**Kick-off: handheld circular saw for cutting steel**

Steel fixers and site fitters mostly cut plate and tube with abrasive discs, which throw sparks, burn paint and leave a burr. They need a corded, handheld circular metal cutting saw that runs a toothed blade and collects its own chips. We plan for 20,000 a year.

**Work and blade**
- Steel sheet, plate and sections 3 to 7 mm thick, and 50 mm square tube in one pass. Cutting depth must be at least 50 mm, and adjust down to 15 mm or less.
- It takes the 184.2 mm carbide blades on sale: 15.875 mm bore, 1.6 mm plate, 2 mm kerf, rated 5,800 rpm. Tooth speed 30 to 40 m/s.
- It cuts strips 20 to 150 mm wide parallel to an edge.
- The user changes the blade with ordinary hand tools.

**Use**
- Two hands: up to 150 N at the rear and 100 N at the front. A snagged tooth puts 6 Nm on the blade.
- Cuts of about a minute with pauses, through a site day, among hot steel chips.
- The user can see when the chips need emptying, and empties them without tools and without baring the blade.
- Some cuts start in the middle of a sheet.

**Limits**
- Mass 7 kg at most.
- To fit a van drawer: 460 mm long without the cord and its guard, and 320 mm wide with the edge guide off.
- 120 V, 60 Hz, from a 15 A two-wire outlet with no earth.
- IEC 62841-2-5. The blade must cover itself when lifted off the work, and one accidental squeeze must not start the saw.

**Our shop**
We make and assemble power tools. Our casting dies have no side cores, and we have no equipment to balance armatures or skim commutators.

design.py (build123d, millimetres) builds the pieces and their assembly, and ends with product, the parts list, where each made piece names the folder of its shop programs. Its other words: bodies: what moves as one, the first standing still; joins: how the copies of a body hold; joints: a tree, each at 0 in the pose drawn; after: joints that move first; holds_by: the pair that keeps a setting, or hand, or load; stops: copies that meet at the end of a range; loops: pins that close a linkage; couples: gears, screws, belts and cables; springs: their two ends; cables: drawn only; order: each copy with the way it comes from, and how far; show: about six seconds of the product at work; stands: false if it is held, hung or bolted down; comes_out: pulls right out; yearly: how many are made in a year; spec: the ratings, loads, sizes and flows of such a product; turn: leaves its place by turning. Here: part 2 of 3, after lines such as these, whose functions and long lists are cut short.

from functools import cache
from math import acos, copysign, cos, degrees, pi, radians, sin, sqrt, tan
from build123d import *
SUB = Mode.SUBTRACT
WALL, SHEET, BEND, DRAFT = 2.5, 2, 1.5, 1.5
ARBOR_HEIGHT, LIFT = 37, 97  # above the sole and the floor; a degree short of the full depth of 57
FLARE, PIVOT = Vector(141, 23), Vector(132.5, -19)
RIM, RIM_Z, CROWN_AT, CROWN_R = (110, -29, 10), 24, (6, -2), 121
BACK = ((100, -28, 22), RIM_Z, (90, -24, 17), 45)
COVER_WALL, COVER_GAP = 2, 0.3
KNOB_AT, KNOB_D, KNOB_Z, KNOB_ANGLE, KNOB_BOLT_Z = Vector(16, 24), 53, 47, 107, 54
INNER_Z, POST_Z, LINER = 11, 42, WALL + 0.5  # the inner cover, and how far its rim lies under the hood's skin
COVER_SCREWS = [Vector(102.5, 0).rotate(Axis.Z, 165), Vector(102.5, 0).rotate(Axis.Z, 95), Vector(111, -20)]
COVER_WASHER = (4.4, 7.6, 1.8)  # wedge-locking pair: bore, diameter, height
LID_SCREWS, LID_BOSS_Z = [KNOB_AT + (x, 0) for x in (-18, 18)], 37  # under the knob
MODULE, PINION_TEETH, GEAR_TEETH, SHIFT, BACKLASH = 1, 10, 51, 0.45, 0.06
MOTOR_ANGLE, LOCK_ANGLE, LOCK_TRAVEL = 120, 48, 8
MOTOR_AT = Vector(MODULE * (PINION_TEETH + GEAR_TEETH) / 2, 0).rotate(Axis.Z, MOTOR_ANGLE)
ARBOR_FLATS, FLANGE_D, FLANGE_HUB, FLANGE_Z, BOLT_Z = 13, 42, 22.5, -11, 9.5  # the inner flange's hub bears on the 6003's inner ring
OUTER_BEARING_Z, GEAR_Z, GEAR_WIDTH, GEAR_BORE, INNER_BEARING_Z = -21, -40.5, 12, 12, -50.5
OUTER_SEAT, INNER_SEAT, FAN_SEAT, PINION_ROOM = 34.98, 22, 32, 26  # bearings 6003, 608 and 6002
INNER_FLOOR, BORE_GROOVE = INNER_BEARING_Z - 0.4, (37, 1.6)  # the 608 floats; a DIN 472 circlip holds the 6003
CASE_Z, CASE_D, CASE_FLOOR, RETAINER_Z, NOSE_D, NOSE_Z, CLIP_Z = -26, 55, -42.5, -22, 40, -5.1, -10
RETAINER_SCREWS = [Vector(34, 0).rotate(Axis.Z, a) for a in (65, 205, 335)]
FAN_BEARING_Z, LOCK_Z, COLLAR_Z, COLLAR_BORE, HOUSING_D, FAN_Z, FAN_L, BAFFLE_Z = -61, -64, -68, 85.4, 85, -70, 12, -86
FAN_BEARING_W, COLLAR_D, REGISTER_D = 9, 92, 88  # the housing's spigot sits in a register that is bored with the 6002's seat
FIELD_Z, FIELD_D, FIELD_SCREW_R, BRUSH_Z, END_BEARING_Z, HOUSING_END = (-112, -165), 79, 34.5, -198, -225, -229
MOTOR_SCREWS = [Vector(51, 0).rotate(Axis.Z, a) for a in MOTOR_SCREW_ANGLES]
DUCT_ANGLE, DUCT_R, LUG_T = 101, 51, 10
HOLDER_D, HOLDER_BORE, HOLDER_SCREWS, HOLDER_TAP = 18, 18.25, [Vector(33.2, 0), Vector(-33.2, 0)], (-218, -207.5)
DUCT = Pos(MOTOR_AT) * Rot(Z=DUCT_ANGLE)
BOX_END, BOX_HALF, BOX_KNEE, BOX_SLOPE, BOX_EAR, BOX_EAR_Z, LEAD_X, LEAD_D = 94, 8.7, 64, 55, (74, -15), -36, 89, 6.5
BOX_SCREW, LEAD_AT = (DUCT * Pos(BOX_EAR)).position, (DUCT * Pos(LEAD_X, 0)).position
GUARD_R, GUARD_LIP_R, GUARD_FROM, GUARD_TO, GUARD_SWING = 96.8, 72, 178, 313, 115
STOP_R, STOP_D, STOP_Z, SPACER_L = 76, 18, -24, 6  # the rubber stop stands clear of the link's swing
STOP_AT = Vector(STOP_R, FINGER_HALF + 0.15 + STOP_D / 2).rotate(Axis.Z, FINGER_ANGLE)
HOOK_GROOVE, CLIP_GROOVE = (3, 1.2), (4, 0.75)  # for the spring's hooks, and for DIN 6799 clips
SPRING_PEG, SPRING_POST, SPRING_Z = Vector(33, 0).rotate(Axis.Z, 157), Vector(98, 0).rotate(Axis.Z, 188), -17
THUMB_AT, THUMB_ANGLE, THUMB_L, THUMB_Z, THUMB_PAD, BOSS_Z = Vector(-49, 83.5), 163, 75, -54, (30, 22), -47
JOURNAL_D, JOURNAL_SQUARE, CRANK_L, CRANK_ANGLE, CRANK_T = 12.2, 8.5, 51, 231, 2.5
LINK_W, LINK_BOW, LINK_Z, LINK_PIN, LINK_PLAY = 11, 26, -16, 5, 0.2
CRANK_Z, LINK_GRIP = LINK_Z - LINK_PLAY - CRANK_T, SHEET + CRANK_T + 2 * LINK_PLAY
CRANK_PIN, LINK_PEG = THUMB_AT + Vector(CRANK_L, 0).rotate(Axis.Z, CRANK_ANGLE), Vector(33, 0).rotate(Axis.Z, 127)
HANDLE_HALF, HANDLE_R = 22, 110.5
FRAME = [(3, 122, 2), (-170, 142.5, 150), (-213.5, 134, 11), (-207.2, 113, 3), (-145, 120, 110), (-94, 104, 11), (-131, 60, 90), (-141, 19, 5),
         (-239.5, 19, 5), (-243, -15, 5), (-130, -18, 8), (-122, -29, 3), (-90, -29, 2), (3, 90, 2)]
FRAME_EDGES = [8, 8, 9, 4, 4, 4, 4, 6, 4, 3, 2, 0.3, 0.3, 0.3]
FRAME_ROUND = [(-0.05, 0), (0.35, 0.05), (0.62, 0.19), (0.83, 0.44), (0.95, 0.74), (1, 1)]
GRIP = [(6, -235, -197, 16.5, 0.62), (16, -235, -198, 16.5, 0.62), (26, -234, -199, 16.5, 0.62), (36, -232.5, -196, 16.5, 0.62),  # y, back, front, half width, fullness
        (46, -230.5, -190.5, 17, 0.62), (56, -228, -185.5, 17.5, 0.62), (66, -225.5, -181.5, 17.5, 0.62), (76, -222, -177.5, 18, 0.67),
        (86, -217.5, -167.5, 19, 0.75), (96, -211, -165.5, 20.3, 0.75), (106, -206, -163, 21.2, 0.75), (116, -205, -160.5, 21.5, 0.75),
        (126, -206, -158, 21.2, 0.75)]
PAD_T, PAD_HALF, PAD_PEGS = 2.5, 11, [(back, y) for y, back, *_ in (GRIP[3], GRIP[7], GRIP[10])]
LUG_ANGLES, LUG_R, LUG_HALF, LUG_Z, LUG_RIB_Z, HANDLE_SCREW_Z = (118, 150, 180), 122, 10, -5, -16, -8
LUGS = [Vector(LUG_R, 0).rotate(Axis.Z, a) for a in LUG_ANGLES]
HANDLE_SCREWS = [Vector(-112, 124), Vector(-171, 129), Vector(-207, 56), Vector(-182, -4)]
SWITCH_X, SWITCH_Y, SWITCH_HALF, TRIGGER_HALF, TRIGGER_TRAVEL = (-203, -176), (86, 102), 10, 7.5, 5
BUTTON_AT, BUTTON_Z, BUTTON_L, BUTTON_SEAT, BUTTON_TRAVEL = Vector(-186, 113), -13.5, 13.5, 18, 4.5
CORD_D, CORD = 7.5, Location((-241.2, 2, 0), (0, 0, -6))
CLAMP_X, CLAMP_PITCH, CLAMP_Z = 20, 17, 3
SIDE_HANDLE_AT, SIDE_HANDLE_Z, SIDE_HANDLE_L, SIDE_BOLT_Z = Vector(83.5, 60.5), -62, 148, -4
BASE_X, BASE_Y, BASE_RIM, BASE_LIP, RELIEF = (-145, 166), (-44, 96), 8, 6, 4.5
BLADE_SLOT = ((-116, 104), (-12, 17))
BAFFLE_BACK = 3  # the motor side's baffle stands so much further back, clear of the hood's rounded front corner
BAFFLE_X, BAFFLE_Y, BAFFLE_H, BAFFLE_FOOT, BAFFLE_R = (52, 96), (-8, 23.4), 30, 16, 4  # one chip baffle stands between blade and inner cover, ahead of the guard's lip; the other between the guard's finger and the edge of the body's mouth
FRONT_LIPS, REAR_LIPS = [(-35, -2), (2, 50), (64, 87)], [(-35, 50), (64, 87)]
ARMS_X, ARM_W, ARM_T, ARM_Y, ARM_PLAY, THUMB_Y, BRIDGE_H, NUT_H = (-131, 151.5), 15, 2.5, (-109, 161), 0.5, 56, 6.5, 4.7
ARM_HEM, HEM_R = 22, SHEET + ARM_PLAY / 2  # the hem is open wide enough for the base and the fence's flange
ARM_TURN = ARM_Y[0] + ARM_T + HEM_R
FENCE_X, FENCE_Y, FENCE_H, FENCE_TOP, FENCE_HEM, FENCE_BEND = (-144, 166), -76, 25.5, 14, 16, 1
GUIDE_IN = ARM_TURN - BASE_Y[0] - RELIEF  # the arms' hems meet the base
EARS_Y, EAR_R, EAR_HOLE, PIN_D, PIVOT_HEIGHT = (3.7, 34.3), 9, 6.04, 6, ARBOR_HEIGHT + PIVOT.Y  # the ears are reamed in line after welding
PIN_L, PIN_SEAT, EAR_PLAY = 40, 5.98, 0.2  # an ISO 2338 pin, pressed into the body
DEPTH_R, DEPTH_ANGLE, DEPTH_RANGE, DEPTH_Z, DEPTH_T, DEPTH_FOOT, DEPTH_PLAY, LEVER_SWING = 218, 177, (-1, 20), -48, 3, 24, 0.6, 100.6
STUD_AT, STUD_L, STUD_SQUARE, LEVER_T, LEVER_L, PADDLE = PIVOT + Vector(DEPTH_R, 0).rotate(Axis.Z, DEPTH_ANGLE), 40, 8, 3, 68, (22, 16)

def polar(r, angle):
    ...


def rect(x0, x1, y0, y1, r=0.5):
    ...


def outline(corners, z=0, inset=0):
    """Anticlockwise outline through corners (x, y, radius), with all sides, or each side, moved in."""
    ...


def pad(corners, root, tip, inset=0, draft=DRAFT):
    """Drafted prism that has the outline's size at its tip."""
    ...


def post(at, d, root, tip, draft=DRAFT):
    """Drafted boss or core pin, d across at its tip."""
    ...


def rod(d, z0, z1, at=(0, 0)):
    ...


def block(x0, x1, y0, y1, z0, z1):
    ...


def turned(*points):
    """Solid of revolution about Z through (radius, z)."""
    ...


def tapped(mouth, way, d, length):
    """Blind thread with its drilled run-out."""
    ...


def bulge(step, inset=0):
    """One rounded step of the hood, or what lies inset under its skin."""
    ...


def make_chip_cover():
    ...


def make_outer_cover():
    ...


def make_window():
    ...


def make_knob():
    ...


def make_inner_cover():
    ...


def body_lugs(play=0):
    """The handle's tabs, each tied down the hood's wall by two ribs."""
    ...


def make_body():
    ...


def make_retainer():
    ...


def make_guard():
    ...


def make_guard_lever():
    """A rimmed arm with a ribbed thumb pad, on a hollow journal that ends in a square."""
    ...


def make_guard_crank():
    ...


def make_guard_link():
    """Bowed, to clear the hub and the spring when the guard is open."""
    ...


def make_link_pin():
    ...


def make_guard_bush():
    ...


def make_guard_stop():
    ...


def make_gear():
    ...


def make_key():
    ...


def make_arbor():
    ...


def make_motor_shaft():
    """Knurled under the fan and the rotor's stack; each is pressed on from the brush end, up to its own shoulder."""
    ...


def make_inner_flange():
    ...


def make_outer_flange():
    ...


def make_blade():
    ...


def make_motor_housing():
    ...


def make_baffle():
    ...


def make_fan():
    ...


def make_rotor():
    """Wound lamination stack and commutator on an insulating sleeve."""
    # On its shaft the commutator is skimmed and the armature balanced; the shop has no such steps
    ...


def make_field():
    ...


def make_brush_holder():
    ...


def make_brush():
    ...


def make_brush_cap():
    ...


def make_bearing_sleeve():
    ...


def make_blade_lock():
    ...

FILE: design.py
@cache
def grip_form(inset):
    wires = []
    for y, back, front, half, full in GRIP:
        mid, top, edges = (back + front) / 2, half - inset, []
        for end in (back + 1.05 * inset, front - 1.05 * inset):
            edges.append(Edge.make_bezier((end, y, -1), (end + copysign(0.35, mid - end), y, full * top), (mid + (end - mid) * full, y, top), (mid, y, top)))
        wires.append(Wire([*edges, Edge.make_line(edges[1] @ 0, edges[0] @ 0)]))
    return Solid.make_loft(wires)

@cache
def handle_form(inset):
    half = HANDLE_HALF - inset
    with BuildPart() as form:
        add(Solid.make_loft([outline(FRAME, up * half, [inset + edge * over + up * 0.4 for edge in FRAME_EDGES]) for up, over in FRAME_ROUND]))
        add(post((0, 0), 2 * (HANDLE_R + inset), HANDLE_HALF + 1, -2, 1), mode=SUB)
        add(grip_form(inset))
    return form.part


def handle_notches(left):
    """What opens the seam of a half: trigger, cord guard and grip pegs, and on the left the body's lugs."""
    notches = [pad(rect(SWITCH_X[1] - 1, -140, SWITCH_Y[0] + 0.5, 117), -1, TRIGGER_HALF + 0.3, draft=1), CORD * Rot(Y=90) * rod(15, -4, 6)]
    notches += [Pos(x, y) * Rot(Y=90) * rod(5, -4, 6) for x, y in PAD_PEGS]
    if left:
        notches += [lug.mirror(Plane.XY) & rod(2 * HANDLE_R + 9, -2, HANDLE_HALF) for lug in body_lugs(0.3)]
    return notches


def handle_counterbores():
    return [post(p, 8.6, HANDLE_HALF + 1, -HANDLE_SCREW_Z, 1) for p in LUGS + HANDLE_SCREWS]


def handle_half(left, inside, holes):
    """A half shell above the seam with its bosses, and the ribs that cradle the switch."""
    (x0, x1), (y0, y1) = SWITCH_X, SWITCH_Y
    with BuildPart() as cradle:
        add([pad(rect(x0 - 15, x1 + 15, y0 + 7.2, y0 + 8.8), HANDLE_HALF, 3, draft=0.7), pad(rect(x0 + 3, x0 + 4.6, y0 - 4, y1 + 3), HANDLE_HALF, 3, draft=0.7)])
        add(pad(rect(x0, x1, y0, y1, 0.4), 0, SWITCH_HALF, draft=0.7), mode=SUB)
    with BuildPart() as room:
        add([handle_form(WALL), block(-260, 20, -40, 160, -12, 0)])
        add([cradle.part, *inside], mode=SUB)
    with BuildPart() as half:
        add([handle_form(0), block(-250, 10, -35, 150, -10, -0.5)])
        add([room.part, *handle_notches(left), *holes], mode=SUB)
    return half.part


def make_right_handle():
    top = HANDLE_HALF
    bosses = [post(p, 8.2, top, z, 0.7) - post(p, 3.15, z, top, 0.55) for places, z in ((LUGS, 0), (HANDLE_SCREWS, LUG_Z)) for p in places]
    stop = BUTTON_Z + 2.5 + BUTTON_TRAVEL
    with BuildPart() as half:
        add(handle_half(False, [*bosses, post(BUTTON_AT, 9, top, stop, 0.7)], [post(BUTTON_AT, 5.6, stop, BUTTON_SEAT, 0.7)]))
        add(pad(rect(-207, -152, -10, 11, 1.5), top + 1, top - 0.4), mode=SUB)  # recess for the rating label
    return half.part


def make_left_handle():
    top, ends = HANDLE_HALF, [(CLAMP_X, -CLAMP_PITCH / 2), (CLAMP_X, CLAMP_PITCH / 2)]
    bosses = [post(p, 12.4, top, -LUG_Z, 1) for p in LUGS + HANDLE_SCREWS] + [post(BUTTON_AT, 14, top, -BUTTON_Z)]
    bosses += [CORD * (post(p, 5.8, top, -CLAMP_Z, 0.7) - post(p, 2.1, -CLAMP_Z, top, 0.55)) for p in ends] + [CORD * pad(rect(CLAMP_X - 0.8, CLAMP_X + 0.8, -6.5, 6.5), top, CORD_D / 2 - 0.3, draft=0.7)]
    holes = [*handle_counterbores(), *[rod(4.5, 0, 9, p) for p in LUGS + HANDLE_SCREWS], post(BUTTON_AT, 9.3, 12, top, 0.5), post(LEAD_AT, LEAD_D + 1, 12, top, 0.55)]
    with BuildPart() as half:
        add(handle_half(True, bosses, holes).mirror(Plane.XY))
    return half.part


def make_soft_grip():
    behind = [(-260, 24, 0.5), (-222, 24, 0.5), (-192, 112, 0.5), (-260, 112, 0.5)]
    with BuildPart() as grip:
        add(grip_form(-PAD_T))
        add(grip_form(0), mode=SUB)
        add(pad(behind, 0, PAD_HALF), mode=Mode.INTERSECT)
        mirror(about=Plane.XY)
        add([Pos(x, y) * Rot(Y=90) * turned((0, -1.2), (2.45, -1.2), (2.45, 4.3), (3.3, 4.5), (2.5, 6.3), (0, 6.3)) for x, y in PAD_PEGS])
    return grip.part


def plunger(inset, travel):
    at = Pos(SWITCH_X[1], sum(SWITCH_Y) / 2) * Rot(Y=90)
    return [at * rod(7 - inset, -3, 6), at * rod(10 - inset, -2, -4 - travel)]


def make_switch():
    with BuildPart() as switch:
        add(block(*SWITCH_X, *SWITCH_Y, -SWITCH_HALF, SWITCH_HALF))
        fillet(edges().filter_by(Axis.Z), 1)
        add(plunger(0, TRIGGER_TRAVEL), mode=SUB)
    return switch.part


def make_trigger():
    back = SWITCH_X[1] + TRIGGER_TRAVEL + 0.2
    with BuildPart() as trigger:
        with BuildSketch():
            with BuildLine():
                ThreePointArc((-155, 87), (-154, 102), (-147, 116.5))
                Polyline((-147, 116.5), (back, 116.5), (back, 87), (-155, 87))
            make_face()
        extrude(amount=TRIGGER_HALF, both=True)
        fillet(edges().filter_by(GeomType.CIRCLE), 2)
        add(plunger(0.2, 0))
        y, z = BUTTON_AT.Y, BUTTON_Z + 0.3
        add([block(back, back + 3, y - 3, y + 3, z, 0), block(BUTTON_AT.X + 9.8, back, y - 3, y + 3, z, z + 2.5)])  # the safety button blocks this lug
    return trigger.part


def make_safety_button():
    with BuildPart() as button:
        add([post((0, 0), 8.6, 0, -BUTTON_L, 0.7), rod(19, 0, 2.5)])
        fillet(edges().sort_by(Axis.Z)[0], 1.5)
        add(post((0, 0), 5.3, 2.5, WALL - BUTTON_L, 0.7), mode=SUB)
    return button.part


def make_cord_clamp():
    with BuildPart() as clamp:
        with BuildSketch():
            SlotOverall(CLAMP_PITCH + 7, 7, rotation=90)
            with GridLocations(0, CLAMP_PITCH, 1, 2):
                Circle(1.6, mode=SUB)
        extrude(amount=3)
    return clamp.part


def make_cord_guard():
    r = CORD_D / 2 + 0.05
    with BuildPart() as guard:
        add(turned((r, -6.2), (9.5, -6.2), (9.5, -3.2), (7.45, -3.2), (7.45, 0.1), (9, 0.1), (8.5, 14), (5.5, 66), (7, 69), (7, 73), (5, 77), (r, 77)))
        fillet(edges().filter_by(GeomType.CIRCLE).filter_by_position(Axis.Z, 65, 74), 3)
    return guard.part


@cache
def wire_box_form(inset):
    with BuildPart() as form:
        add(DUCT * pad(rect(36, BOX_END, -BOX_HALF, BOX_HALF, 6), 2 - HANDLE_HALF, COLLAR_Z + 0.1 + inset, inset, 1))
        add(DUCT * Pos(BOX_KNEE, 0, COLLAR_Z) * Rot(Y=-BOX_SLOPE) * block(-20, 70, -20, 20, -40, inset), mode=SUB)
    return form.part


def wire_box_bed(gap):
    """What the wire box lies against: the motor collar, the hood's back and rim, and the handle's side."""
    return [post(MOTOR_AT, COLLAR_D + 2 * gap, -BACK[3] + 1, COLLAR_Z + gap / 2), bulge(BACK, -gap).mirror(Plane.XY),
            post((0, 0), 2 * (RIM[0] + gap), -10, -RIM_Z - gap), post((0, 0), 2 * (BACK[0][0] + 2 * gap), -10, -RIM_Z - 3 * gap),
            rod(320, -10, -HANDLE_HALF - gap / 2)]


def make_wire_box():
    x, y = BOX_EAR
    with BuildPart() as box:
        add([wire_box_form(0), DUCT * pad(rect(x - 4.5, x + 4.5, y - 4.5, 0, 4), BOX_EAR_Z, BOX_EAR_Z - WALL)])
        add(DUCT * pad(rect(x - 4.6, x + 4.6, -BOX_HALF - 0.9, 0), BOX_EAR_Z, -HANDLE_HALF, draft=0.55))
        add([wire_box_form(COVER_WALL), DUCT * pad(rect(36, DUCT_R + 5, -4.5, 4.5, 4), COLLAR_Z + 3, COLLAR_Z), rod(4.5, BOX_EAR_Z, BOX_EAR_Z - 3, BOX_SCREW)], mode=SUB)
        add(wire_box_bed(0.2), mode=SUB)
    return box.part


def make_plug():
    """NEMA 1-15P."""
    with BuildPart() as plug:
        add([pad(rect(-12, 12, -8, 8, 4), 0, -26, 2, 4), rod(11, -26, -40), block(-7.1, -5.6, -3.2, 3.2, 0, 17), block(5.6, 7.1, -4, 4, 0, 17)])
    return plug.part


def make_side_handle():
    end = -SIDE_HANDLE_L
    with BuildPart() as handle:
        with BuildSketch(Plane.XZ):
            with BuildLine():
                skin = Line((14.1, -7), (15.7, end))
                neck = TangentArc(skin @ 0, (17, -3.8), tangent=-(skin % 0))
                Polyline(neck @ 1, (32, -3.3), (32, -0.5), (10, 0), (0, 0), (0, -12), (8.8, -12), (9.2, -3.3), (11.2, -3.3), (13, end), skin @ 1)
            make_face()
            fillet(vertices().group_by(Axis.X)[-1] + vertices().group_by(Axis.Y)[0].sort_by(Axis.X)[-1:], 1.2)
        revolve()
        add(Pos(Z=SIDE_BOLT_Z) * Rot(X=180) * make_hex_bolt(8, 20), mode=SUB)
    return handle.part


def folded(*points, t=SHEET, r=BEND):
    """Section of a bent sheet along its middle line."""
    with BuildSketch() as section:
        with BuildLine():
            FilletPolyline(*points, radius=r + t / 2)
        trace(line_width=t)
    return section.sketch

def hem(top, under, at, t=SHEET, r=SHEET / 2):
    """Section of an open hem that turns about the origin, with its legs along X."""
    mid = r + t / 2
    with BuildSketch() as section:
        with BuildLine():
            Line((top, mid), (0, mid))
            ThreePointArc((0, mid), (-mid, 0), (0, -mid))
            Line((0, -mid), (under, -mid))
        trace(line_width=t)
    return at * section.sketch

def make_base():
    (x0, x1), (y0, y1), mid = BASE_X, BASE_Y, SHEET / 2
    with BuildPart() as base:
        extrude(Plane.YZ.offset(x0) * folded((y0 + mid, BASE_RIM), (y0 + mid, mid), (y1 - mid, mid), (y1 - mid, BASE_RIM)), x1 - x0, (1, 0, 0))
        for end, way, height, lips in ((x0, 1, BASE_RIM, REAR_LIPS), (x1, -1, BASE_LIP, FRONT_LIPS)):
            add(block(end - RELIEF, end + RELIEF, lips[0][0] - SHEET, lips[-1][1] + SHEET, 0, SHEET), mode=SUB)
            for a, b in lips:
                extrude(Plane.XZ.offset(-a) * folded((end + way * 9, mid), (end + way * mid, mid), (end + way * mid, height)), b - a, (0, 1, 0))
        for x in ARMS_X:
            for y in (y0, y1):
                add(block(x - ARM_W / 2 - ARM_PLAY, x + ARM_W / 2 + ARM_PLAY, y - RELIEF, y + RELIEF, 0, SHEET + ARM_T + ARM_PLAY), mode=SUB)
        extrude(Face(outline(rect(*BLADE_SLOT[0], *BLADE_SLOT[1], 4))), SHEET, (0, 0, 1), mode=SUB)
    return base.part


def make_guide_bridge():
    x, top = ARM_W / 2 + 1.5, BRIDGE_H - SHEET / 2
    with BuildPart() as bridge:
        extrude(Plane.XZ * folded((-x, 0), (-x, top), (x, top), (x, 0), r=1), 9, both=True)
        Hole(2.75)
    return bridge.part


def make_hinge_bracket():
    near, far, height = EARS_Y[0] - SHEET / 2, EARS_Y[1] + SHEET / 2, PIVOT_HEIGHT - SHEET
    with BuildPart() as bracket:
        extrude(Plane.YZ * folded((near, height), (near, SHEET / 2), (far, SHEET / 2), (far, height)), EAR_R, both=True)
        with Locations((0, near, height), (0, far, height)):
            Cylinder(EAR_R, SHEET, rotation=(90, 0, 0))
            Cylinder(EAR_HOLE / 2, SHEET, rotation=(90, 0, 0), mode=SUB)
    return bracket.part


def make_chip_baffle():
    """One on each side of the blade covers the rising teeth, where a shallow setting lifts the hood off the base."""
    (x0, x1), mid = BAFFLE_X, SHEET / 2
    with BuildPart() as baffle:
        extrude(Plane.YZ.offset(x0) * folded((-BAFFLE_FOOT, mid), (0, mid), (0, BAFFLE_H)), x1 - x0, (1, 0, 0))
        fillet(edges().filter_by(Axis.Y).group_by(Axis.Z)[-1], BAFFLE_R)
    return baffle.part


def depth_arc(lower, upper):
    """The depth stud's track, as (x, height above the base's top)."""
    centre = Vector(PIVOT.X, PIVOT_HEIGHT - SHEET)
    return Edge.make_three_point_arc(*[centre + polar(DEPTH_R, DEPTH_ANGLE - a) for a in (lower, (lower + upper) / 2, upper)])


def make_depth_bracket():
    track = depth_arc(*DEPTH_RANGE)
    foot, short, mid = track @ 0, degrees(DEPTH_PLAY / DEPTH_R), DEPTH_T / 2
    with BuildPart() as bracket:
        with BuildSketch(Plane.XZ):
            SlotArc(track, 22)
            with Locations((foot.X, 6)):
                Rectangle(22, foot.Y - 6, align=(Align.CENTER, Align.MIN))
            SlotArc(depth_arc(DEPTH_RANGE[0] + short, DEPTH_RANGE[1] - short), 8 + 2 * DEPTH_PLAY, mode=SUB)
        extrude(amount=-DEPTH_T)
        extrude(Plane.YZ.offset(foot.X) * folded((mid, 6), (mid, mid), (DEPTH_FOOT, mid), t=DEPTH_T, r=2), 11, both=True)
    return bracket.part


def make_depth_stud():
    with BuildPart() as stud:
        add([rod(8, 0, 16), rod(12, 0, -STUD_L)])
        with Locations((0, 0, -STUD_L)):
            Box(STUD_SQUARE, STUD_SQUARE, LEVER_T - 0.2, align=(Align.CENTER, Align.CENTER, Align.MAX))
        add(tapped(Vector(0, 0, 0.2 - STUD_L - LEVER_T), 1, 5, 11), mode=SUB)
    return stud.part


def lever_corners():
    return [(11.5, -11.5, 9), (11.5, 11.5, 9), (-12, 11.5, 8), (-LEVER_L + 24, 2, 0.5), (-LEVER_L, 2, 0.5), (-LEVER_L, -6, 2)]


def lever_eye():
    """Eight points, so that the lever is set on the stud's square in steps of 45 degrees."""
    with BuildSketch() as eye:
        for angle in (0, 45):
            Rectangle(STUD_SQUARE + 0.15, STUD_SQUARE + 0.15, rotation=angle)
    return eye.sketch


def make_depth_lever():
    mid = -LEVER_T / 2
    with BuildPart() as lever:
        extrude(Face(outline(lever_corners())), LEVER_T, (0, 0, -1))
        extrude(Plane.YZ.offset(-LEVER_L) * folded((0, mid), (8, mid), (8, -PADDLE[1]), t=LEVER_T, r=2), PADDLE[0], (1, 0, 0))
        extrude(lever_eye(), LEVER_T, (0, 0, -1), mode=SUB)
    return lever.part


def make_hinge_pin():
    with BuildPart() as pin:
        Cylinder(PIN_D / 2, PIN_L, align=(Align.CENTER, Align.CENTER, Align.MIN))
        chamfer(edges().filter_by(GeomType.CIRCLE), 0.6)
    return pin.part


def make_guide_arm():
    with BuildPart() as arm:
        extrude(hem(ARM_Y[1] - ARM_TURN, ARM_HEM, Plane.YZ.location * Pos(ARM_TURN, -HEM_R), ARM_T, HEM_R), ARM_W / 2, both=True)
    return arm.part


def make_fence():
    """An angle with both ends hemmed back; its top is at Z = 0 and its working face at Y = 0."""
    (x0, x1), mid = FENCE_X, SHEET / 2
    with BuildPart() as fence:
        extrude(Plane.YZ.offset(x0 + 6) * folded((-FENCE_TOP, -mid), (-mid, -mid), (-mid, -FENCE_H), r=FENCE_BEND), x1 - x0 - 11, (1, 0, 0))
        extrude(hem(6, FENCE_HEM, Pos(x0 + 3, -3, -FENCE_H)), FENCE_H - 6, (0, 0, 1))
        extrude(hem(FENCE_HEM, 6, Pos(x1 - 3, -3, -FENCE_H) * Rot(Z=180)), FENCE_H - 6, (0, 0, 1))
    return fence.part


def make_thumb_knob():
    """Origin under the head of its bolt."""
    with BuildPart() as knob:
        add(pad(rect(-6.3, 6.3, -7.8, 7.8, 5.5), -11, 6.5, draft=1))
        fillet(edges().group_by(Axis.Z)[-1], 2)
        add([post((0, 0), 9.6, -11, -2.5, 1), make_hex_bolt(5, 25)], mode=SUB)
    return knob.part


@cache
def make_hex_bolt(d, length):
    across, high = {5: (8, 3.5), 8: (13, 5.3)}[d]
    with BuildPart() as bolt:
        with BuildSketch():
            RegularPolygon(across / 2, 6, major_radius=False)
        extrude(amount=high)
        add(rod(d, 0, -length))
    return bolt.part


def make_hex_nut():
    with BuildPart() as nut:
        with BuildSketch():
            RegularPolygon(4, 6, major_radius=False)
            Circle(2.5, mode=SUB)
        extrude(amount=NUT_H)
    return nut.part


def make_pan_screw(d, length, head, high, pointed=False):
    with BuildPart() as screw:
        shank = [(0, -length), (0.4, -length), (d / 2, 0.8 * d - length)] if pointed else [(0, -length), (d / 2, -length)]
        add(turned(*shank, (d / 2, 0), (head / 2, 0), (head / 2, 0.45 * high), (0.3 * head, high), (0, high)))
        with Locations((0, 0, high)):
            Box(0.5 * head, 0.1 * head, high, mode=SUB)
            Box(0.1 * head, 0.5 * head, high, mode=SUB)
    return screw.part


def make_countersunk_screw():
    with BuildPart() as screw:
        add(turned((0, 0), (5.6, 0), (2.5, -3.1), (2.5, -12), (0, -12)))
        with BuildSketch():
            RegularPolygon(1.5, 6, major_radius=False)
        extrude(amount=-2.2, mode=SUB)
    return screw.part


def make_set_screw():
    with BuildPart() as screw:
        add(turned((0, 0), (2, 0), (2, -9.3), (1.25, -10), (0, -10)))
        with BuildSketch():
            RegularPolygon(1, 6, major_radius=False)
        extrude(amount=-2.5, mode=SUB)
    return screw.part


def make_ring(bore, d, high):
    """Washer, spacer, bearing ring, groove, or the room that a coil spring takes."""
    with BuildPart() as ring:
        add(rod(d, 0, high))
        Hole(bore / 2)
    return ring.part


def make_clip(groove, d, high, gap):  # without its lugs
    with BuildPart() as clip:
        add(make_ring(groove, d, high))
        add(block(0, d, -gap / 2, gap / 2, 0, high), mode=SUB)
    return clip.part


# Coil springs: wire, outside diameter, active coils, free length, fitted length
SPRINGS = {"Guard spring": (0.8, 8.4, 52, 43, round((SPRING_PEG - SPRING_POST).length - 4.5, 1)), "Thumb spring": (0.8, 8, 7, 23.5, 13.8),
           "Lock spring": (0.6, 6.4, 10, 31, 21.4), "Button spring": (0.5, 5, 23, 52, BUTTON_SEAT - BUTTON_Z + BUTTON_L - WALL), "Brush spring": (0.5, 6, 14, 26.5, 11)}


def make_spring(name):
    wire, d, _, _, length = SPRINGS[name]
    return make_ring(d - 2 * wire, d, length)


SAW, DECK = Location((0, 0, LIFT), (90, 0, 0)), Pos(Z=LIFT - ARBOR_HEIGHT)
MOTOR = SAW * Pos(MOTOR_AT)
SPINDLE, ARMATURE, BACKWARD = SAW * Rot(Z=MOTOR_ANGLE - 180), MOTOR * Rot(Z=LOCK_ANGLE), Rot(X=180)
BRUSHES = [MOTOR * Pos(Z=BRUSH_Z) * Rot(Y=a) for a in (90, -90)]
STUD = SAW * Pos(STUD_AT) * Pos(Z=DEPTH_Z - DEPTH_T - 1.6) * Rot(Z=-8)
KNOB, SIDE_HANDLE = SAW * Pos(KNOB_AT) * Rot(Z=KNOB_ANGLE), SAW * Pos(SIDE_HANDLE_AT) * Pos(Z=SIDE_HANDLE_Z)
THUMBS = [DECK * Pos(x, THUMB_Y, SHEET + ARM_T + 25) for x in ARMS_X]
CRANK = SAW * Pos(THUMB_AT) * Pos(Z=CRANK_Z) * Rot(Z=CRANK_ANGLE)
PULL = (SPRING_PEG - SPRING_POST).normalized()
PLUG = Location((-480, 90, 8), (-90, 0, 0))

if __name__ == "__main__":
    bridge, arm, thumb_knob, holder, brush, cap = make_guide_bridge(), make_guide_arm(), make_thumb_knob(), make_brush_holder(), make_brush(), make_brush_cap()
    thumb_spring, brush_spring, countersunk, nut = make_spring("Thumb spring"), make_spring("Brush spring"), make_countersunk_screw(), make_hex_nut()
    chip_baffle, cover_washer = make_chip_baffle(), make_ring(*COVER_WASHER)
    inner_608, outer_608, link_clip = make_ring(8, 12.5, 7), make_ring(12.6, 22, 7), make_clip(CLIP_GROOVE[0], 9, 0.7, 3.3)
    cover_screw, motor_screw, short_screw, set_screw = make_pan_screw(4, 25, 7.6, 2.2), make_pan_screw(5, 20, 9.5, 3.7), make_pan_screw(4, 10, 8, 3.1), make_set_screw()
    handle_screw, field_screw, clamp_screw = make_pan_screw(4.2, 22, 8, 3.5, True), make_pan_screw(4.2, 70, 8, 3.5, True), make_pan_screw(2.9, 13, 5.5, 2.4, True)
    assembly = Compound(children=[
        DECK * make_base(),  # Base-1
        DECK * Pos(PIVOT.X, 0, SHEET) * make_hinge_bracket(),  # Hinge bracket-1
        DECK * Pos(0, -DEPTH_Z, SHEET) * make_depth_bracket(),  # Depth bracket-1
        *[DECK * at * chip_baffle for at in (Pos(0, BAFFLE_Y[0], SHEET), Pos(sum(BAFFLE_X) - BAFFLE_BACK, BAFFLE_Y[1], SHEET) * Rot(Z=180))],  # Chip baffle
        *[DECK * Pos(x, THUMB_Y, SHEET) * bridge for x in ARMS_X],  # Guide bridge
        *[DECK * Pos(x, THUMB_Y, SHEET + BRIDGE_H) * nut for x in ARMS_X],  # Guide nut
        SAW * Pos(PIVOT) * Pos(Z=-(sum(EARS_Y) + PIN_L) / 2) * make_hinge_pin(),  # Hinge pin-1
        *[DECK * Pos(x, 0, SHEET) * arm for x in ARMS_X],  # Guide arm
        DECK * Pos(0, FENCE_Y, -ARM_PLAY) * make_fence(),  # Fence-1
        *[at * thumb_knob for at in THUMBS],  # Thumb knob
        *[at * make_hex_bolt(5, 25) for at in THUMBS],  # Thumb bolt
        *[DECK * Pos(x, THUMB_Y, SHEET + BRIDGE_H + NUT_H) * thumb_spring for x in ARMS_X],  # Thumb spring
        SAW * make_body(),  # Body-1
        STUD * make_ring(8.4, 16, 1.6),  # Depth washer-1
        STUD * make_depth_stud(),  # Depth stud-1
        STUD * Pos(Z=-STUD_L) * make_depth_lever(),  # Depth lever-1
        STUD * Pos(Z=-STUD_L - LEVER_T - 1) * make_ring(5.3, 10, 1),  # Lever washer-1
        STUD * Pos(Z=-STUD_L - LEVER_T - 1) * BACKWARD * make_pan_screw(5, 10, 9.5, 3.7),  # Lever screw-1
        SAW * make_retainer(),  # Bearing retainer-1
        *[SAW * Pos(p) * Pos(Z=RETAINER_Z - 0.1) * countersunk for p in RETAINER_SCREWS],  # Retainer screw
        SAW * Pos(Z=OUTER_BEARING_Z) * make_ring(17, 22.8, 10),  # Arbor bearing inner-1
        SAW * Pos(Z=OUTER_BEARING_Z) * make_ring(22.9, 35, 10),  # Arbor bearing outer-1
        SAW * Pos(Z=OUTER_BEARING_Z - 1.55) * make_clip(31, BORE_GROOVE[0], 1.5, 6),  # Bearing circlip-1
        *[at * inner_608 for at in (SAW * Pos(Z=INNER_BEARING_Z), MOTOR * Pos(Z=END_BEARING_Z))],  # End bearing inner
        *[at * outer_608 for at in (SAW * Pos(Z=INNER_BEARING_Z), MOTOR * Pos(Z=END_BEARING_Z))],  # End bearing outer
        SPINDLE * make_arbor(),  # Arbor-1
        SPINDLE * make_key(),  # Key-1
        SPINDLE * Pos(Z=GEAR_Z) * make_gear(),  # Gear-1
        SPINDLE * Pos(Z=GEAR_Z - 1.05) * make_clip(11.5, 15.5, 1, 2),  # Gear circlip-1
        SPINDLE * make_inner_flange(),  # Inner flange-1
        SPINDLE * make_blade(),  # Blade-1
        SPINDLE * make_outer_flange(),  # Outer flange-1
        SPINDLE * Pos(Z=BOLT_Z) * make_hex_bolt(8, 16),  # Blade bolt-1
        SAW * make_guard(),  # Lower guard-1
        SAW * Pos(THUMB_AT) * Rot(Z=THUMB_ANGLE) * make_guard_lever(),  # Guard lever-1
        CRANK * make_guard_crank(),  # Guard crank-1
        CRANK * Pos(Z=CRANK_T) * make_ring(4.3, 12, 1),  # Crank washer-1
        CRANK * Pos(Z=CRANK_T + 1) * make_pan_screw(4.2, 13, 8, 3.5, True),  # Guard screw-1
        SAW * Plane(CRANK_PIN + (0, 0, LINK_Z), x_dir=LINK_PEG - CRANK_PIN, z_dir=(0, 0, 1)).location * make_guard_link(),  # Guard link-1
        SAW * Pos(CRANK_PIN) * Pos(Z=LINK_Z + SHEET) * make_link_pin(),  # Link pin-1
        *[SAW * Pos(p) * Pos(Z=z - LINK_PLAY - 0.72) * link_clip for p, z in ((CRANK_PIN, CRANK_Z), (LINK_PEG, LINK_Z))],  # Link clip
        SAW * make_guard_bush(),  # Guard bush-1
        SAW * Pos(Z=CLIP_Z + 0.05) * make_clip(NOSE_D - 2.5, 46.5, 1.75, 4),  # Guard circlip-1
        SAW * Plane(SPRING_POST + PULL * 2.25 + (0, 0, SPRING_Z), z_dir=PULL).location * make_spring("Guard spring"),  # Guard spring-1
        SAW * Pos(STOP_AT) * Pos(Z=STOP_Z) * make_guard_stop(),  # Guard stop-1
        SAW * Pos(STOP_AT) * Pos(Z=STOP_Z) * make_ring(5.3, 8, SPACER_L),  # Stop spacer-1
        SAW * Pos(STOP_AT) * Pos(Z=STOP_Z + SPACER_L) * make_pan_screw(5, 16, 9.5, 3.7),  # Stop screw-1
        ARMATURE * make_motor_shaft(),  # Motor shaft-1
        MOTOR * Pos(Z=FAN_BEARING_Z) * make_ring(15, 20.4, FAN_BEARING_W),  # Fan bearing inner-1
        MOTOR * Pos(Z=FAN_BEARING_Z) * make_ring(20.5, FAN_SEAT, FAN_BEARING_W),  # Fan bearing outer-1
        ARMATURE * make_fan(),  # Fan-1
        ARMATURE * make_rotor(),  # Motor rotor-1
        MOTOR * make_field(),  # Motor field-1
        *[MOTOR * Pos(0, y, FIELD_Z[0]) * field_screw for y in (-FIELD_SCREW_R, FIELD_SCREW_R)],  # Field screw
        MOTOR * make_baffle(),  # Baffle ring-1
        MOTOR * make_motor_housing(),  # Motor housing-1
        MOTOR * Pos(Z=HOUSING_END + WALL) * make_bearing_sleeve(),  # Bearing sleeve-1
        *[MOTOR * Pos(p) * Pos(Z=COLLAR_Z - LUG_T) * BACKWARD * motor_screw for p in MOTOR_SCREWS],  # Motor screw
        *[at * holder for at in BRUSHES],  # Brush holder
        *[MOTOR * Pos(p) * Pos(Z=BRUSH_Z - HOLDER_D / 2 - 10) * BACKWARD * set_screw for p in HOLDER_SCREWS],  # Holder screw
        *[at * brush for at in BRUSHES],  # Carbon brush
        *[at * Pos(Z=29) * brush_spring for at in BRUSHES],  # Brush spring
        *[at * cap for at in BRUSHES],  # Brush cap
        ARMATURE * Pos(Z=LOCK_Z) * make_blade_lock(),  # Blade lock-1
        ARMATURE * Pos(-21, 0, LOCK_Z + SHEET / 2) * Rot(Y=-90) * make_spring("Lock spring"),  # Lock spring-1
        SAW * make_right_handle(),  # Right handle-1
        SAW * make_left_handle(),  # Left handle-1
        *[SAW * Pos(p) * Pos(Z=HANDLE_SCREW_Z) * BACKWARD * handle_screw for p in LUGS + HANDLE_SCREWS],  # Handle screw
        SAW * make_soft_grip(),  # Soft grip-1
        SAW * make_switch(),  # Switch-1
        SAW * make_trigger(),  # Trigger-1
        SAW * Pos(BUTTON_AT) * Pos(Z=BUTTON_Z) * make_safety_button(),  # Safety button-1
        SAW * Pos(BUTTON_AT) * Pos(Z=BUTTON_Z - BUTTON_L + WALL) * make_spring("Button spring"),  # Button spring-1
        SAW * CORD * Rot(Y=-90) * make_cord_guard(),  # Cord guard-1
        SAW * CORD * Pos(CLAMP_X, 0, CLAMP_Z) * make_cord_clamp(),  # Cord clamp-1
        *[SAW * CORD * Pos(CLAMP_X, y, CLAMP_Z + 3) * clamp_screw for y in (-CLAMP_PITCH / 2, CLAMP_PITCH / 2)],  # Clamp screw
        SAW * make_wire_box(),  # Wire box-1
        SAW * Pos(BOX_SCREW) * Pos(Z=BOX_EAR_Z - WALL) * BACKWARD * short_screw,  # Box screw-1
        PLUG * make_plug(),  # Plug-1
        SAW * make_inner_cover(),  # Inner cover-1
        *[SAW * Pos(p) * Pos(Z=INNER_Z + WALL) * cover_washer for p in COVER_SCREWS],  # Cover washer

        *[SAW * Pos(p) * Pos(Z=INNER_Z + WALL + COVER_WASHER[2]) * cover_screw for p in COVER_SCREWS],  # Cover screw
        SAW * make_chip_cover(),  # Chip cover-1
        SAW * make_window(),  # Window-1
        SAW * make_outer_cover(),  # Outer cover-1
        *[SAW * Pos(p) * Pos(Z=KNOB_Z) * short_screw for p in LID_SCREWS],  # Lid screw
        KNOB * make_knob(),  # Cover knob-1
        KNOB * Pos(Z=KNOB_BOLT_Z) * make_hex_bolt(5, 25),  # Knob bolt-1
        SIDE_HANDLE * make_side_handle(),  # Side handle-1

        SIDE_HANDLE * Pos(Z=SIDE_BOLT_Z) * BACKWARD * make_hex_bolt(8, 20),  # Side handle bolt-1
    ])


def spot(x, y, z=0):
    """A point of the saw in the product's frame."""
    return [x, -z, y + LIFT]


def on_motor(angle, r, z):
    return spot(*list(MOTOR_AT + polar(r, angle))[:2], z)


def on_cord(x, z=0):
    return list((SAW * CORD * Pos(x, 0, z)).position)


def motor_lead():
    """A sheathed pair: down the grip, up the handle's strut, over the top lug and through the wire box into the housing's duct."""
    in_handle = [(-189, 72), (-197, 54), (-207, 30), (-207, 13, -6.5), (-194, 10, -4), (-142, 10), (-132, 18), (-124, 48), (-110, 76), (-88, 92), (-76, 112, 3), (-60, 120, 4), (-46, 119, 4), (-36, 116, -2)]
    in_box = [(LEAD_X, -12), (LEAD_X, -23), (81.5, -32), (68, -48), (56, -54), (DUCT_R, -65), (DUCT_R, BAFFLE_Z)]
    return [*[spot(*p) for p in in_handle], *[on_motor(DUCT_ANGLE, *p) for p in in_box]]


def wire(colour, *points, d=2.5):
    ends = [points[0], *points, points[-1]]
    return {"d": d, "finish": f"{colour} plastic", "through": [["saw", p, list((Vector(b) - Vector(a)).normalized())] for a, p, b in zip(ends, points, ends[2:])]}


def made(material, finish, **more):
    return {"material": material, "finish": finish, **more}


def bought(name, finish="zinc steel", **more):
    return {"bought": name, "finish": finish, **more}


def thread(male, d, pitch, z0, z1, at=Vector()):
    return {"threads": [{"male": male, "d": d, "pitch": pitch, "from": [at.X, at.Y, z0], "to": [at.X, at.Y, z1]}]}


def put(way, travel, *copies):
    return {"put": list(copies), "from": way, "travel": travel}


def group(name, first, *steps):
    return {"group": name, "steps": [{"put": [first]}, *steps]}


def copies(name, count):
    return [f"{name}-{k + 1}" for k in range(count)]


def way(place, x=0, y=0, z=0):
    return list((place * Pos(x, y, z)).position - place.position)


NEAR, FAR, UP, AHEAD, ASTERN = [0, -1, 0], [0, 1, 0], [0, 0, 1], [1, 0, 0], [-1, 0, 0]
CAST, NYLON, PLATE, GREY, BLACK, DARK = "aluminium A380", "PA6-GF30", "steel DC01", "#8c8e90 plastic", "#2c2c2e plastic", "#5c5e60 paint"
CORES = [("black", 1.6), ("white", -1.6)]  # live and neutral; double insulated, so no earth, and the branch circuit's breaker is the fuse
PIECES = {
    "Base": made(PLATE, DARK), "Hinge bracket": made(PLATE, DARK), "Depth bracket": made(PLATE, DARK), "Guide bridge": made(PLATE, DARK), "Chip baffle": made(PLATE, DARK),
    "Guide arm": made("structural steel S355", "#808284 paint"), "Fence": made(PLATE, "#808284 paint"), "Depth lever": made(PLATE, "zinc steel"), "Blade lock": made(PLATE, "blackened steel"),
    "Guard crank": made(PLATE, "zinc steel"), "Guard link": made(PLATE, "zinc steel"),
    "Link pin": made("cold-heading steel C10C", "zinc steel"), "Depth stud": made("cold-heading steel C10C", "zinc steel", **thread(True, 8, 1.25, 16, 2)),
    "Body": made(CAST, "aluminium", **thread(False, 8, 1.25, DEPTH_Z, DEPTH_Z + 15, STUD_AT)),
    "Bearing retainer": made(CAST, "aluminium"), "Lower guard": made(CAST, "aluminium"),
    "Inner cover": made(CAST, "aluminium"), "Chip cover": made(CAST, "aluminium"),
    "Outer cover": made("PC-ABS V0", "#c4c6c8 plastic"), "Window": made("PC", "#38383a plastic"), "Cover knob": made(NYLON, GREY),
    "Right handle": made("PA6-GF30 V0", GREY), "Left handle": made("PA6-GF30 V0", GREY), "Motor housing": made("PA6-GF30 V0", GREY),
    "Baffle ring": made("PA6-GF30 V0", BLACK), "Fan": made(NYLON, BLACK), "Cord clamp": made(NYLON, BLACK), "Thumb knob": made(NYLON, BLACK), "Side handle": made(NYLON, BLACK),
    "Guard lever": made(NYLON, GREY), "Wire box": made("PA6-GF30 V0", GREY), "Safety button": made("acetal (POM)", BLACK), "Guard bush": made("acetal (POM)", "white plastic"),
    "Soft grip": made("TPE", "black rubber"), "Cord guard": made("rubber EPDM", "black rubber"), "Bearing sleeve": made("rubber NBR", "black rubber"), "Guard stop": made("rubber NBR", "black rubber"),
    "Arbor": made("case-hardening steel 16MnCr5", "steel"), "Gear": made("case-hardening steel 16MnCr5", "steel"), "Motor shaft": made("case-hardening steel 16MnCr5", "steel"),
    "Inner flange": made("sintered steel", "blackened steel"), "Outer flange": made("sintered steel", "blackened steel"),
    **{name: made("spring steel", "blackened steel") for name in SPRINGS}}
product = {
    "name": "Handheld circular metal cutting saw", "yearly": 20000, "stands": False,
    "pieces": {
        **{name: {"folder": name.lower().replace(" ", "_"), **piece} for name, piece in PIECES.items()},
        "Blade": bought("carbide tipped metal cutting blade 184 x 15.875, 36 teeth, 5800 rpm", "#505254 paint", material="hardened steel", grams=310),
        "Motor rotor": bought("universal motor 120 V 1200 W 17850 rpm, rotor and field set", "copper", material="steel", grams=740),
        "Motor field": bought("universal motor 120 V 1200 W 17850 rpm, rotor and field set", "steel", material="steel", grams=1250),
        "Brush holder": bought("cartridge brush holder 6.5 x 11", BLACK, material="bakelite", grams=14, **thread(False, 14, 1, 38, 45)),
        "Carbon brush": bought("carbon brush 6.5 x 11 x 15 with pigtail", "black", material="carbon", grams=3),
        "Brush cap": bought("brush holder cap M14x1", BLACK, material="bakelite", grams=2, **thread(True, 14, 1, 40, 45)),
        "Switch": bought("two-pole trigger switch 125 V 15 A, spring return, with lock-off lug", BLACK, material="PA6-GF30 V0", grams=20),
        "Trigger": bought("two-pole trigger switch 125 V 15 A, spring return, with lock-off lug", BLACK, material="PA6-GF30 V0", grams=6),
        "Plug": bought("mains plug NEMA 1-15P 125 V 15 A, moulded on its cord", BLACK, material="PVC", grams=25),
        **{f"{name} bearing {ring}": bought(f"sealed ball bearing {size}", "steel", material="bearing steel 100Cr6", grams=grams * share)
           for name, size, grams in (("Arbor", "6003-2RS", 38), ("Fan", "6002-2RZ", 30), ("End", "608-2RZ", 12))  # at motor speed the seals don't rub
           for ring, share in (("inner", 0.25), ("outer", 0.75))},
        "Stop spacer": bought("steel spacer 8 x 5.3 x 6", material="steel", grams=1.3),
        "Bearing circlip": bought("circlip DIN 472 35x1.5", "blackened steel", material="spring steel", grams=3.5, flexible=True),
        "Key": bought("parallel key DIN 6885 4x4x10", "steel", material="steel C45", grams=1),
        "Gear circlip": bought("circlip DIN 471 12x1", "blackened steel", material="spring steel", grams=0.6, flexible=True),
        "Guard circlip": bought("circlip DIN 471 40x1.75", "blackened steel", material="spring steel", grams=6, flexible=True),
        "Cover washer": bought("wedge-locking washer pair M4, 4.4 x 7.6 x 1.8", material="steel", grams=0.4),
        "Crank washer": bought("washer ISO 7093 4.3x12x1", material="steel", grams=0.8), "Hinge pin": bought("ISO2338 6x40", "steel"),
        "Link clip": bought("DIN6799 4"), "Depth washer": bought("ISO7089 M8"), "Lever washer": bought("ISO7089 M5"), "Guide nut": bought("ISO4032 M5", DARK),
        **{name: bought("hexagon bolt ISO 4014 M5x25", material="steel", grams=5, **thread(True, 5, 0.8, -9, -25)) for name in ("Thumb bolt", "Knob bolt")},
        "Side handle bolt": bought("hexagon screw ISO 4017 M8x20", material="steel", grams=14, **thread(True, 8, 1.25, SIDE_BOLT_Z, -20)),  # the thread goes on inside the plastic
        "Blade bolt": bought("ISO4017 M8x16"),
        "Lever screw": bought("ISO7045 M5x10"), "Stop screw": bought("ISO7045 M5x16"), "Motor screw": bought("ISO7045 M5x20"), "Retainer screw": bought("ISO10642 M5x12"),
        "Cover screw": bought("ISO7380 M4x25"), "Lid screw": bought("ISO7045 M4x10"), "Box screw": bought("ISO7045 M4x10"), "Guard screw": bought("TAPPING 4.2x13"),
        "Handle screw": bought("TAPPING 4.2x22"), "Field screw": bought("TAPPING 4.2x70"), "Clamp screw": bought("TAPPING 2.9x13"), "Holder screw": bought("ISO4026 M4x10")},
    "bodies": {
        "base": ["Base-1"],
        # The brushes slide as they wear, the covers come off once the knob is out, and the side handle unscrews; all count as fixed
        "saw": ["Body-1", "Depth washer-1", "Bearing retainer-1", *copies("Retainer screw", 3), "Arbor bearing outer-1", "Bearing circlip-1", *copies("End bearing outer", 2), "Guard circlip-1",
                "Guard spring-1", "Guard stop-1", "Stop spacer-1", "Stop screw-1", "Fan bearing outer-1", "Motor field-1", *copies("Field screw", 2), "Baffle ring-1", "Motor housing-1",
                "Bearing sleeve-1", *copies("Motor screw", 3), *copies("Brush holder", 2), *copies("Holder screw", 2), *copies("Carbon brush", 2), *copies("Brush spring", 2), *copies("Brush cap", 2),
                "Lock spring-1", "Right handle-1", "Left handle-1", *copies("Handle screw", 7), "Soft grip-1", "Switch-1", "Button spring-1", "Cord guard-1", "Cord clamp-1",
                *copies("Clamp screw", 2), "Inner cover-1", *copies("Cover washer", 3), *copies("Cover screw", 3), "Chip cover-1", "Window-1", "Outer cover-1",
                *copies("Lid screw", 2), "Side handle-1", "Side handle bolt-1", "Wire box-1", "Box screw-1", "Hinge pin-1"],
        "armature": ["Motor shaft-1", "Fan bearing inner-1", "End bearing inner-2", "Fan-1", "Motor rotor-1"],
        "spindle": ["Arbor-1", "Arbor bearing inner-1", "End bearing inner-1", "Key-1", "Gear-1", "Gear circlip-1", "Inner flange-1", "Blade-1", "Outer flange-1", "Blade bolt-1"],
        # The bush floats between guard and retainer, and counts with the guard
        "guard": ["Lower guard-1", "Guard bush-1", "Link clip-2"], "link": ["Guard link-1"],
        "guard lever": ["Guard lever-1", "Guard crank-1", "Crank washer-1", "Guard screw-1", "Link pin-1", "Link clip-1"],
        "lock": ["Blade lock-1"], "trigger": ["Trigger-1"], "button": ["Safety button-1"],
        "lever": ["Depth stud-1", "Depth lever-1", "Lever washer-1", "Lever screw-1"], "guide": ["Fence-1", *copies("Guide arm", 2)],
        "knob": ["Knob bolt-1", "Cover knob-1"], "rear thumb screw": ["Thumb bolt-1", "Thumb knob-1"], "front thumb screw": ["Thumb bolt-2", "Thumb knob-2"]},
    "joins": [
        *[[name, "Base-1", "weld"] for name in ("Hinge bracket-1", "Depth bracket-1", *copies("Chip baffle", 2), *copies("Guide bridge", 2))],  # MIG
        *[[name, "Fence-1", "weld"] for name in copies("Guide arm", 2)], *[[f"Guide nut-{k}", f"Guide bridge-{k}", "weld"] for k in (1, 2)],
        ["Thumb knob-1", "Thumb bolt-1", "overmould"], ["Thumb knob-2", "Thumb bolt-2", "overmould"], ["Cover knob-1", "Knob bolt-1", "overmould"],
        ["Side handle-1", "Side handle bolt-1", "overmould"],
        *[[name, "Arbor-1", "press"] for name in ("Arbor bearing inner-1", "End bearing inner-1", "Gear-1")],
        *[[name, "Motor shaft-1", "press"] for name in ("Fan bearing inner-1", "End bearing inner-2", "Fan-1", "Motor rotor-1")],
        ["Arbor bearing outer-1", "Bearing retainer-1", "press"], ["Bearing sleeve-1", "Motor housing-1", "press"], ["Hinge pin-1", "Body-1", "press"]],
    "joints": [
        {"name": "depth", "type": "hinge", "on": "base", "moves": "saw", "at": spot(*PIVOT), "axis": FAR, "range": DEPTH_RANGE,
         "after": {"depth lever": 45}, "holds_by": ["Depth washer-1", "Depth bracket-1"]},  # the stud squeezes the bracket between washer and body
        {"name": "depth lever", "type": "screw", "on": "saw", "moves": "lever", "at": list(STUD.position), "axis": FAR, "pitch": 1.25, "range": [0, LEVER_SWING]},
        {"name": "motor", "type": "hinge", "on": "saw", "moves": "armature", "at": spot(*MOTOR_AT), "axis": FAR},
        {"name": "blade", "type": "hinge", "on": "saw", "moves": "spindle", "at": spot(0, 0), "axis": NEAR},
        {"name": "guard", "type": "hinge", "on": "saw", "moves": "guard", "at": spot(0, 0), "axis": FAR, "range": [0, GUARD_SWING]},
        {"name": "guard lever", "type": "hinge", "on": "saw", "moves": "guard lever", "at": spot(*THUMB_AT), "axis": NEAR},
        {"name": "guard link", "type": "hinge", "on": "guard lever", "moves": "link", "at": spot(CRANK_PIN.X, CRANK_PIN.Y, LINK_Z), "axis": NEAR},
        # The lock goes in only where the shaft's flats line up with it, as they do at 0
        {"name": "blade lock", "type": "slide", "on": "saw", "moves": "lock", "at": spot(*list(MOTOR_AT)[:2], LOCK_Z), "axis": way(ARMATURE, x=-1), "range": [0, LOCK_TRAVEL]},
        {"name": "safety button", "type": "slide", "on": "saw", "moves": "button", "at": spot(*BUTTON_AT), "axis": NEAR, "range": [0, BUTTON_TRAVEL]},
        {"name": "trigger", "type": "slide", "on": "saw", "moves": "trigger", "at": spot(SWITCH_X[1], sum(SWITCH_Y) / 2), "axis": ASTERN, "range": [0, TRIGGER_TRAVEL],
         "after": {"safety button": BUTTON_TRAVEL}},
        *[{"name": name, "type": "screw", "on": "base", "moves": name, "at": list(at.position), "axis": UP, "pitch": 0.8, "range": [0, 4050], "comes_out": True}
          for name, at in zip(("rear thumb screw", "front thumb screw"), THUMBS)],
        {"name": "cover knob", "type": "screw", "on": "saw", "moves": "knob", "at": spot(*KNOB_AT), "axis": NEAR, "pitch": 0.8, "range": [0, 5940], "comes_out": True},
        {"name": "rip guide", "type": "slide", "on": "base", "moves": "guide", "at": list((DECK * Pos(ARMS_X[1], 0, SHEET)).position), "axis": NEAR,
         "range": [GUIDE_IN, 100], "comes_out": True, "after": {"rear thumb screw": 360, "front thumb screw": 360}, "holds_by": ["Thumb bolt-2", "Guide arm-2"]}],  # both screws hold it, and it draws right out past 100
    "stops": [
        *[{"joint": "depth", "at": at, "between": ["Depth stud-1", "Depth bracket-1"]} for at in DEPTH_RANGE],
        {"joint": "depth lever", "at": LEVER_SWING, "between": ["Depth lever-1", "Motor housing-1"]},
        {"joint": "guard", "at": 0, "between": ["Lower guard-1", "Guard stop-1"]}, {"joint": "guard", "at": GUARD_SWING, "between": ["Lower guard-1", "Body-1"]},
        {"joint": "blade lock", "at": 0, "between": ["Blade lock-1", "Body-1"]}, {"joint": "blade lock", "at": LOCK_TRAVEL, "between": ["Blade lock-1", "Motor shaft-1"]},
        {"joint": "safety button", "at": 0, "between": ["Safety button-1", "Left handle-1"]}, {"joint": "safety button", "at": BUTTON_TRAVEL, "between": ["Safety button-1", "Right handle-1"]},
        *[{"joint": "trigger", "at": at, "between": ["Trigger-1", "Switch-1"]} for at in (0, TRIGGER_TRAVEL)],
        {"joint": "rip guide", "at": GUIDE_IN, "between": ["Guide arm-2", "Base-1"]}],
    "loops": [{"between": ["link", "guard"], "at": spot(LINK_PEG.X, LINK_PEG.Y, LINK_Z), "axis": NEAR}],
    "couples": [{"follows": "blade", "drive": "motor", "ratio": PINION_TEETH / GEAR_TEETH, "between": ["Gear-1", "Motor shaft-1"]}],
    "springs": [
        {"copy": "Guard spring-1", "from": ["saw", spot(SPRING_POST.X, SPRING_POST.Y, SPRING_Z)], "to": ["guard", spot(SPRING_PEG.X, SPRING_PEG.Y, SPRING_Z)]},
        {"copy": "Lock spring-1", "from": ["lock", on_motor(LOCK_ANGLE, -21, LOCK_Z + 1)], "to": ["saw", on_motor(LOCK_ANGLE, -21 - SPRINGS["Lock spring"][4], LOCK_Z + 1)]},
        {"copy": "Button spring-1", "from": ["button", spot(BUTTON_AT.X, BUTTON_AT.Y, BUTTON_Z - BUTTON_L + WALL)], "to": ["saw", spot(BUTTON_AT.X, BUTTON_AT.Y, BUTTON_SEAT)]},
        *[{"copy": f"Thumb spring-{k + 1}", "from": ["base", list(at.position - (0, 0, 2.5 + SPRINGS["Thumb spring"][4]))], "to": [name, list(at.position - (0, 0, 2.5))]}
          for k, (name, at) in enumerate(zip(("rear thumb screw", "front thumb screw"), THUMBS))]],
    "order": [
        {"put": ["Base-1"]}, put(UP, 40, "Hinge bracket-1", "Depth bracket-1", *copies("Chip baffle", 2), *copies("Guide bridge", 2)), put(UP, 20, *copies("Guide nut", 2)),
        group("gear unit", "Bearing retainer-1", put(FAR, 30, "Arbor bearing outer-1", "Arbor bearing inner-1"), put(FAR, 20, "Bearing circlip-1"),
              put(FAR, 60, "Arbor-1"), put(way(SPINDLE, x=1), 10, "Key-1"),
              put(FAR, 30, "Gear-1"), put(FAR, 20, "Gear circlip-1"), put(FAR, 20, "End bearing inner-1", "End bearing outer-1")),
        group("armature", "Motor shaft-1", put(FAR, 170, "Fan-1"), put(FAR, 160, "Motor rotor-1"), put(FAR, 20, "End bearing inner-2", "End bearing outer-2"),
              put(NEAR, 50, "Blade lock-1"), put(way(ARMATURE, x=-1), 40, "Lock spring-1"), put(NEAR, 50, "Fan bearing inner-1", "Fan bearing outer-1")),
        group("stator", "Motor housing-1", put(NEAR, 170, "Bearing sleeve-1"), put(AHEAD, 40, "Brush holder-1"), put(ASTERN, 40, "Brush holder-2"),
              put(FAR, 30, *copies("Holder screw", 2)), put(NEAR, 130, "Motor field-1"), put(NEAR, 130, *copies("Field screw", 2)), put(NEAR, 30, "Baffle ring-1")),
        group("linkage", "Guard link-1", put(NEAR, 20, "Link pin-1"), put(FAR, 20, "Guard crank-1"), put(ASTERN, 20, "Link clip-1")),
        group("guard", "Lower guard-1", put(FAR, 20, "Guard bush-1"), put(FAR, 20, "@linkage"), put(ASTERN, 9, "Link clip-2")),
        group("lid", "Chip cover-1", put(NEAR, 20, "Window-1"), put(NEAR, 40, "Outer cover-1"), put(NEAR, 30, *copies("Lid screw", 2))),
        group("saw", "Body-1", put(FAR, 60, "@armature"), put(FAR, 180, "@stator"), put(FAR, 30, *copies("Motor screw", 3)),
              *[put(out, 40, f"{name}-{k + 1}") for k, out in enumerate((AHEAD, ASTERN)) for name in ("Carbon brush", "Brush spring", "Brush cap")],
              put(NEAR, 70, "@gear unit"), put(NEAR, 40, *copies("Retainer screw", 3)), put(NEAR, 40, "Stop spacer-1"), put(NEAR, 40, "Guard stop-1"), put(NEAR, 40, "Stop screw-1"),
              put(NEAR, 40, "@guard"), put(NEAR, 30, "Guard circlip-1"), put(NEAR, 40, "Guard spring-1"), put(FAR, 40, "Left handle-1"), put(FAR, 50, "Guard lever-1"),
              put(NEAR, 30, "Crank washer-1"), put(NEAR, 40, "Guard screw-1"), put(NEAR, 40, "Inner flange-1"),
              {"put": ["Blade-1"], "path": [[0, -4.2, 0], [21, 0, 40], [0, -30, 0]]}, put(NEAR, 30, "Outer flange-1"), put(NEAR, 30, "Blade bolt-1"),
              put(NEAR, 40, "Safety button-1"), put(NEAR, 50, "Button spring-1"), put(NEAR, 40, "Switch-1", "Trigger-1"),
              put(NEAR, 30, "Cord guard-1", "Soft grip-1"), put(NEAR, 30, "Cord clamp-1"), put(NEAR, 30, *copies("Clamp screw", 2)),
              put(NEAR, 40, "Right handle-1"), put(FAR, 50, *copies("Handle screw", 7)), put(way(SAW * DUCT, x=1), 90, "Wire box-1"), put(FAR, 30, "Box screw-1")),
        {**put(UP, 200, "@saw"), "turn": {"at": spot(*PIVOT), "axis": FAR, "angle": 32}}, put(NEAR, 60, "Hinge pin-1"), put(FAR, 30, "Depth washer-1"), put(FAR, 40, "Depth stud-1"),
        put(FAR, 20, "Depth lever-1"), put(FAR, 20, "Lever washer-1"), put(FAR, 20, "Lever screw-1"),
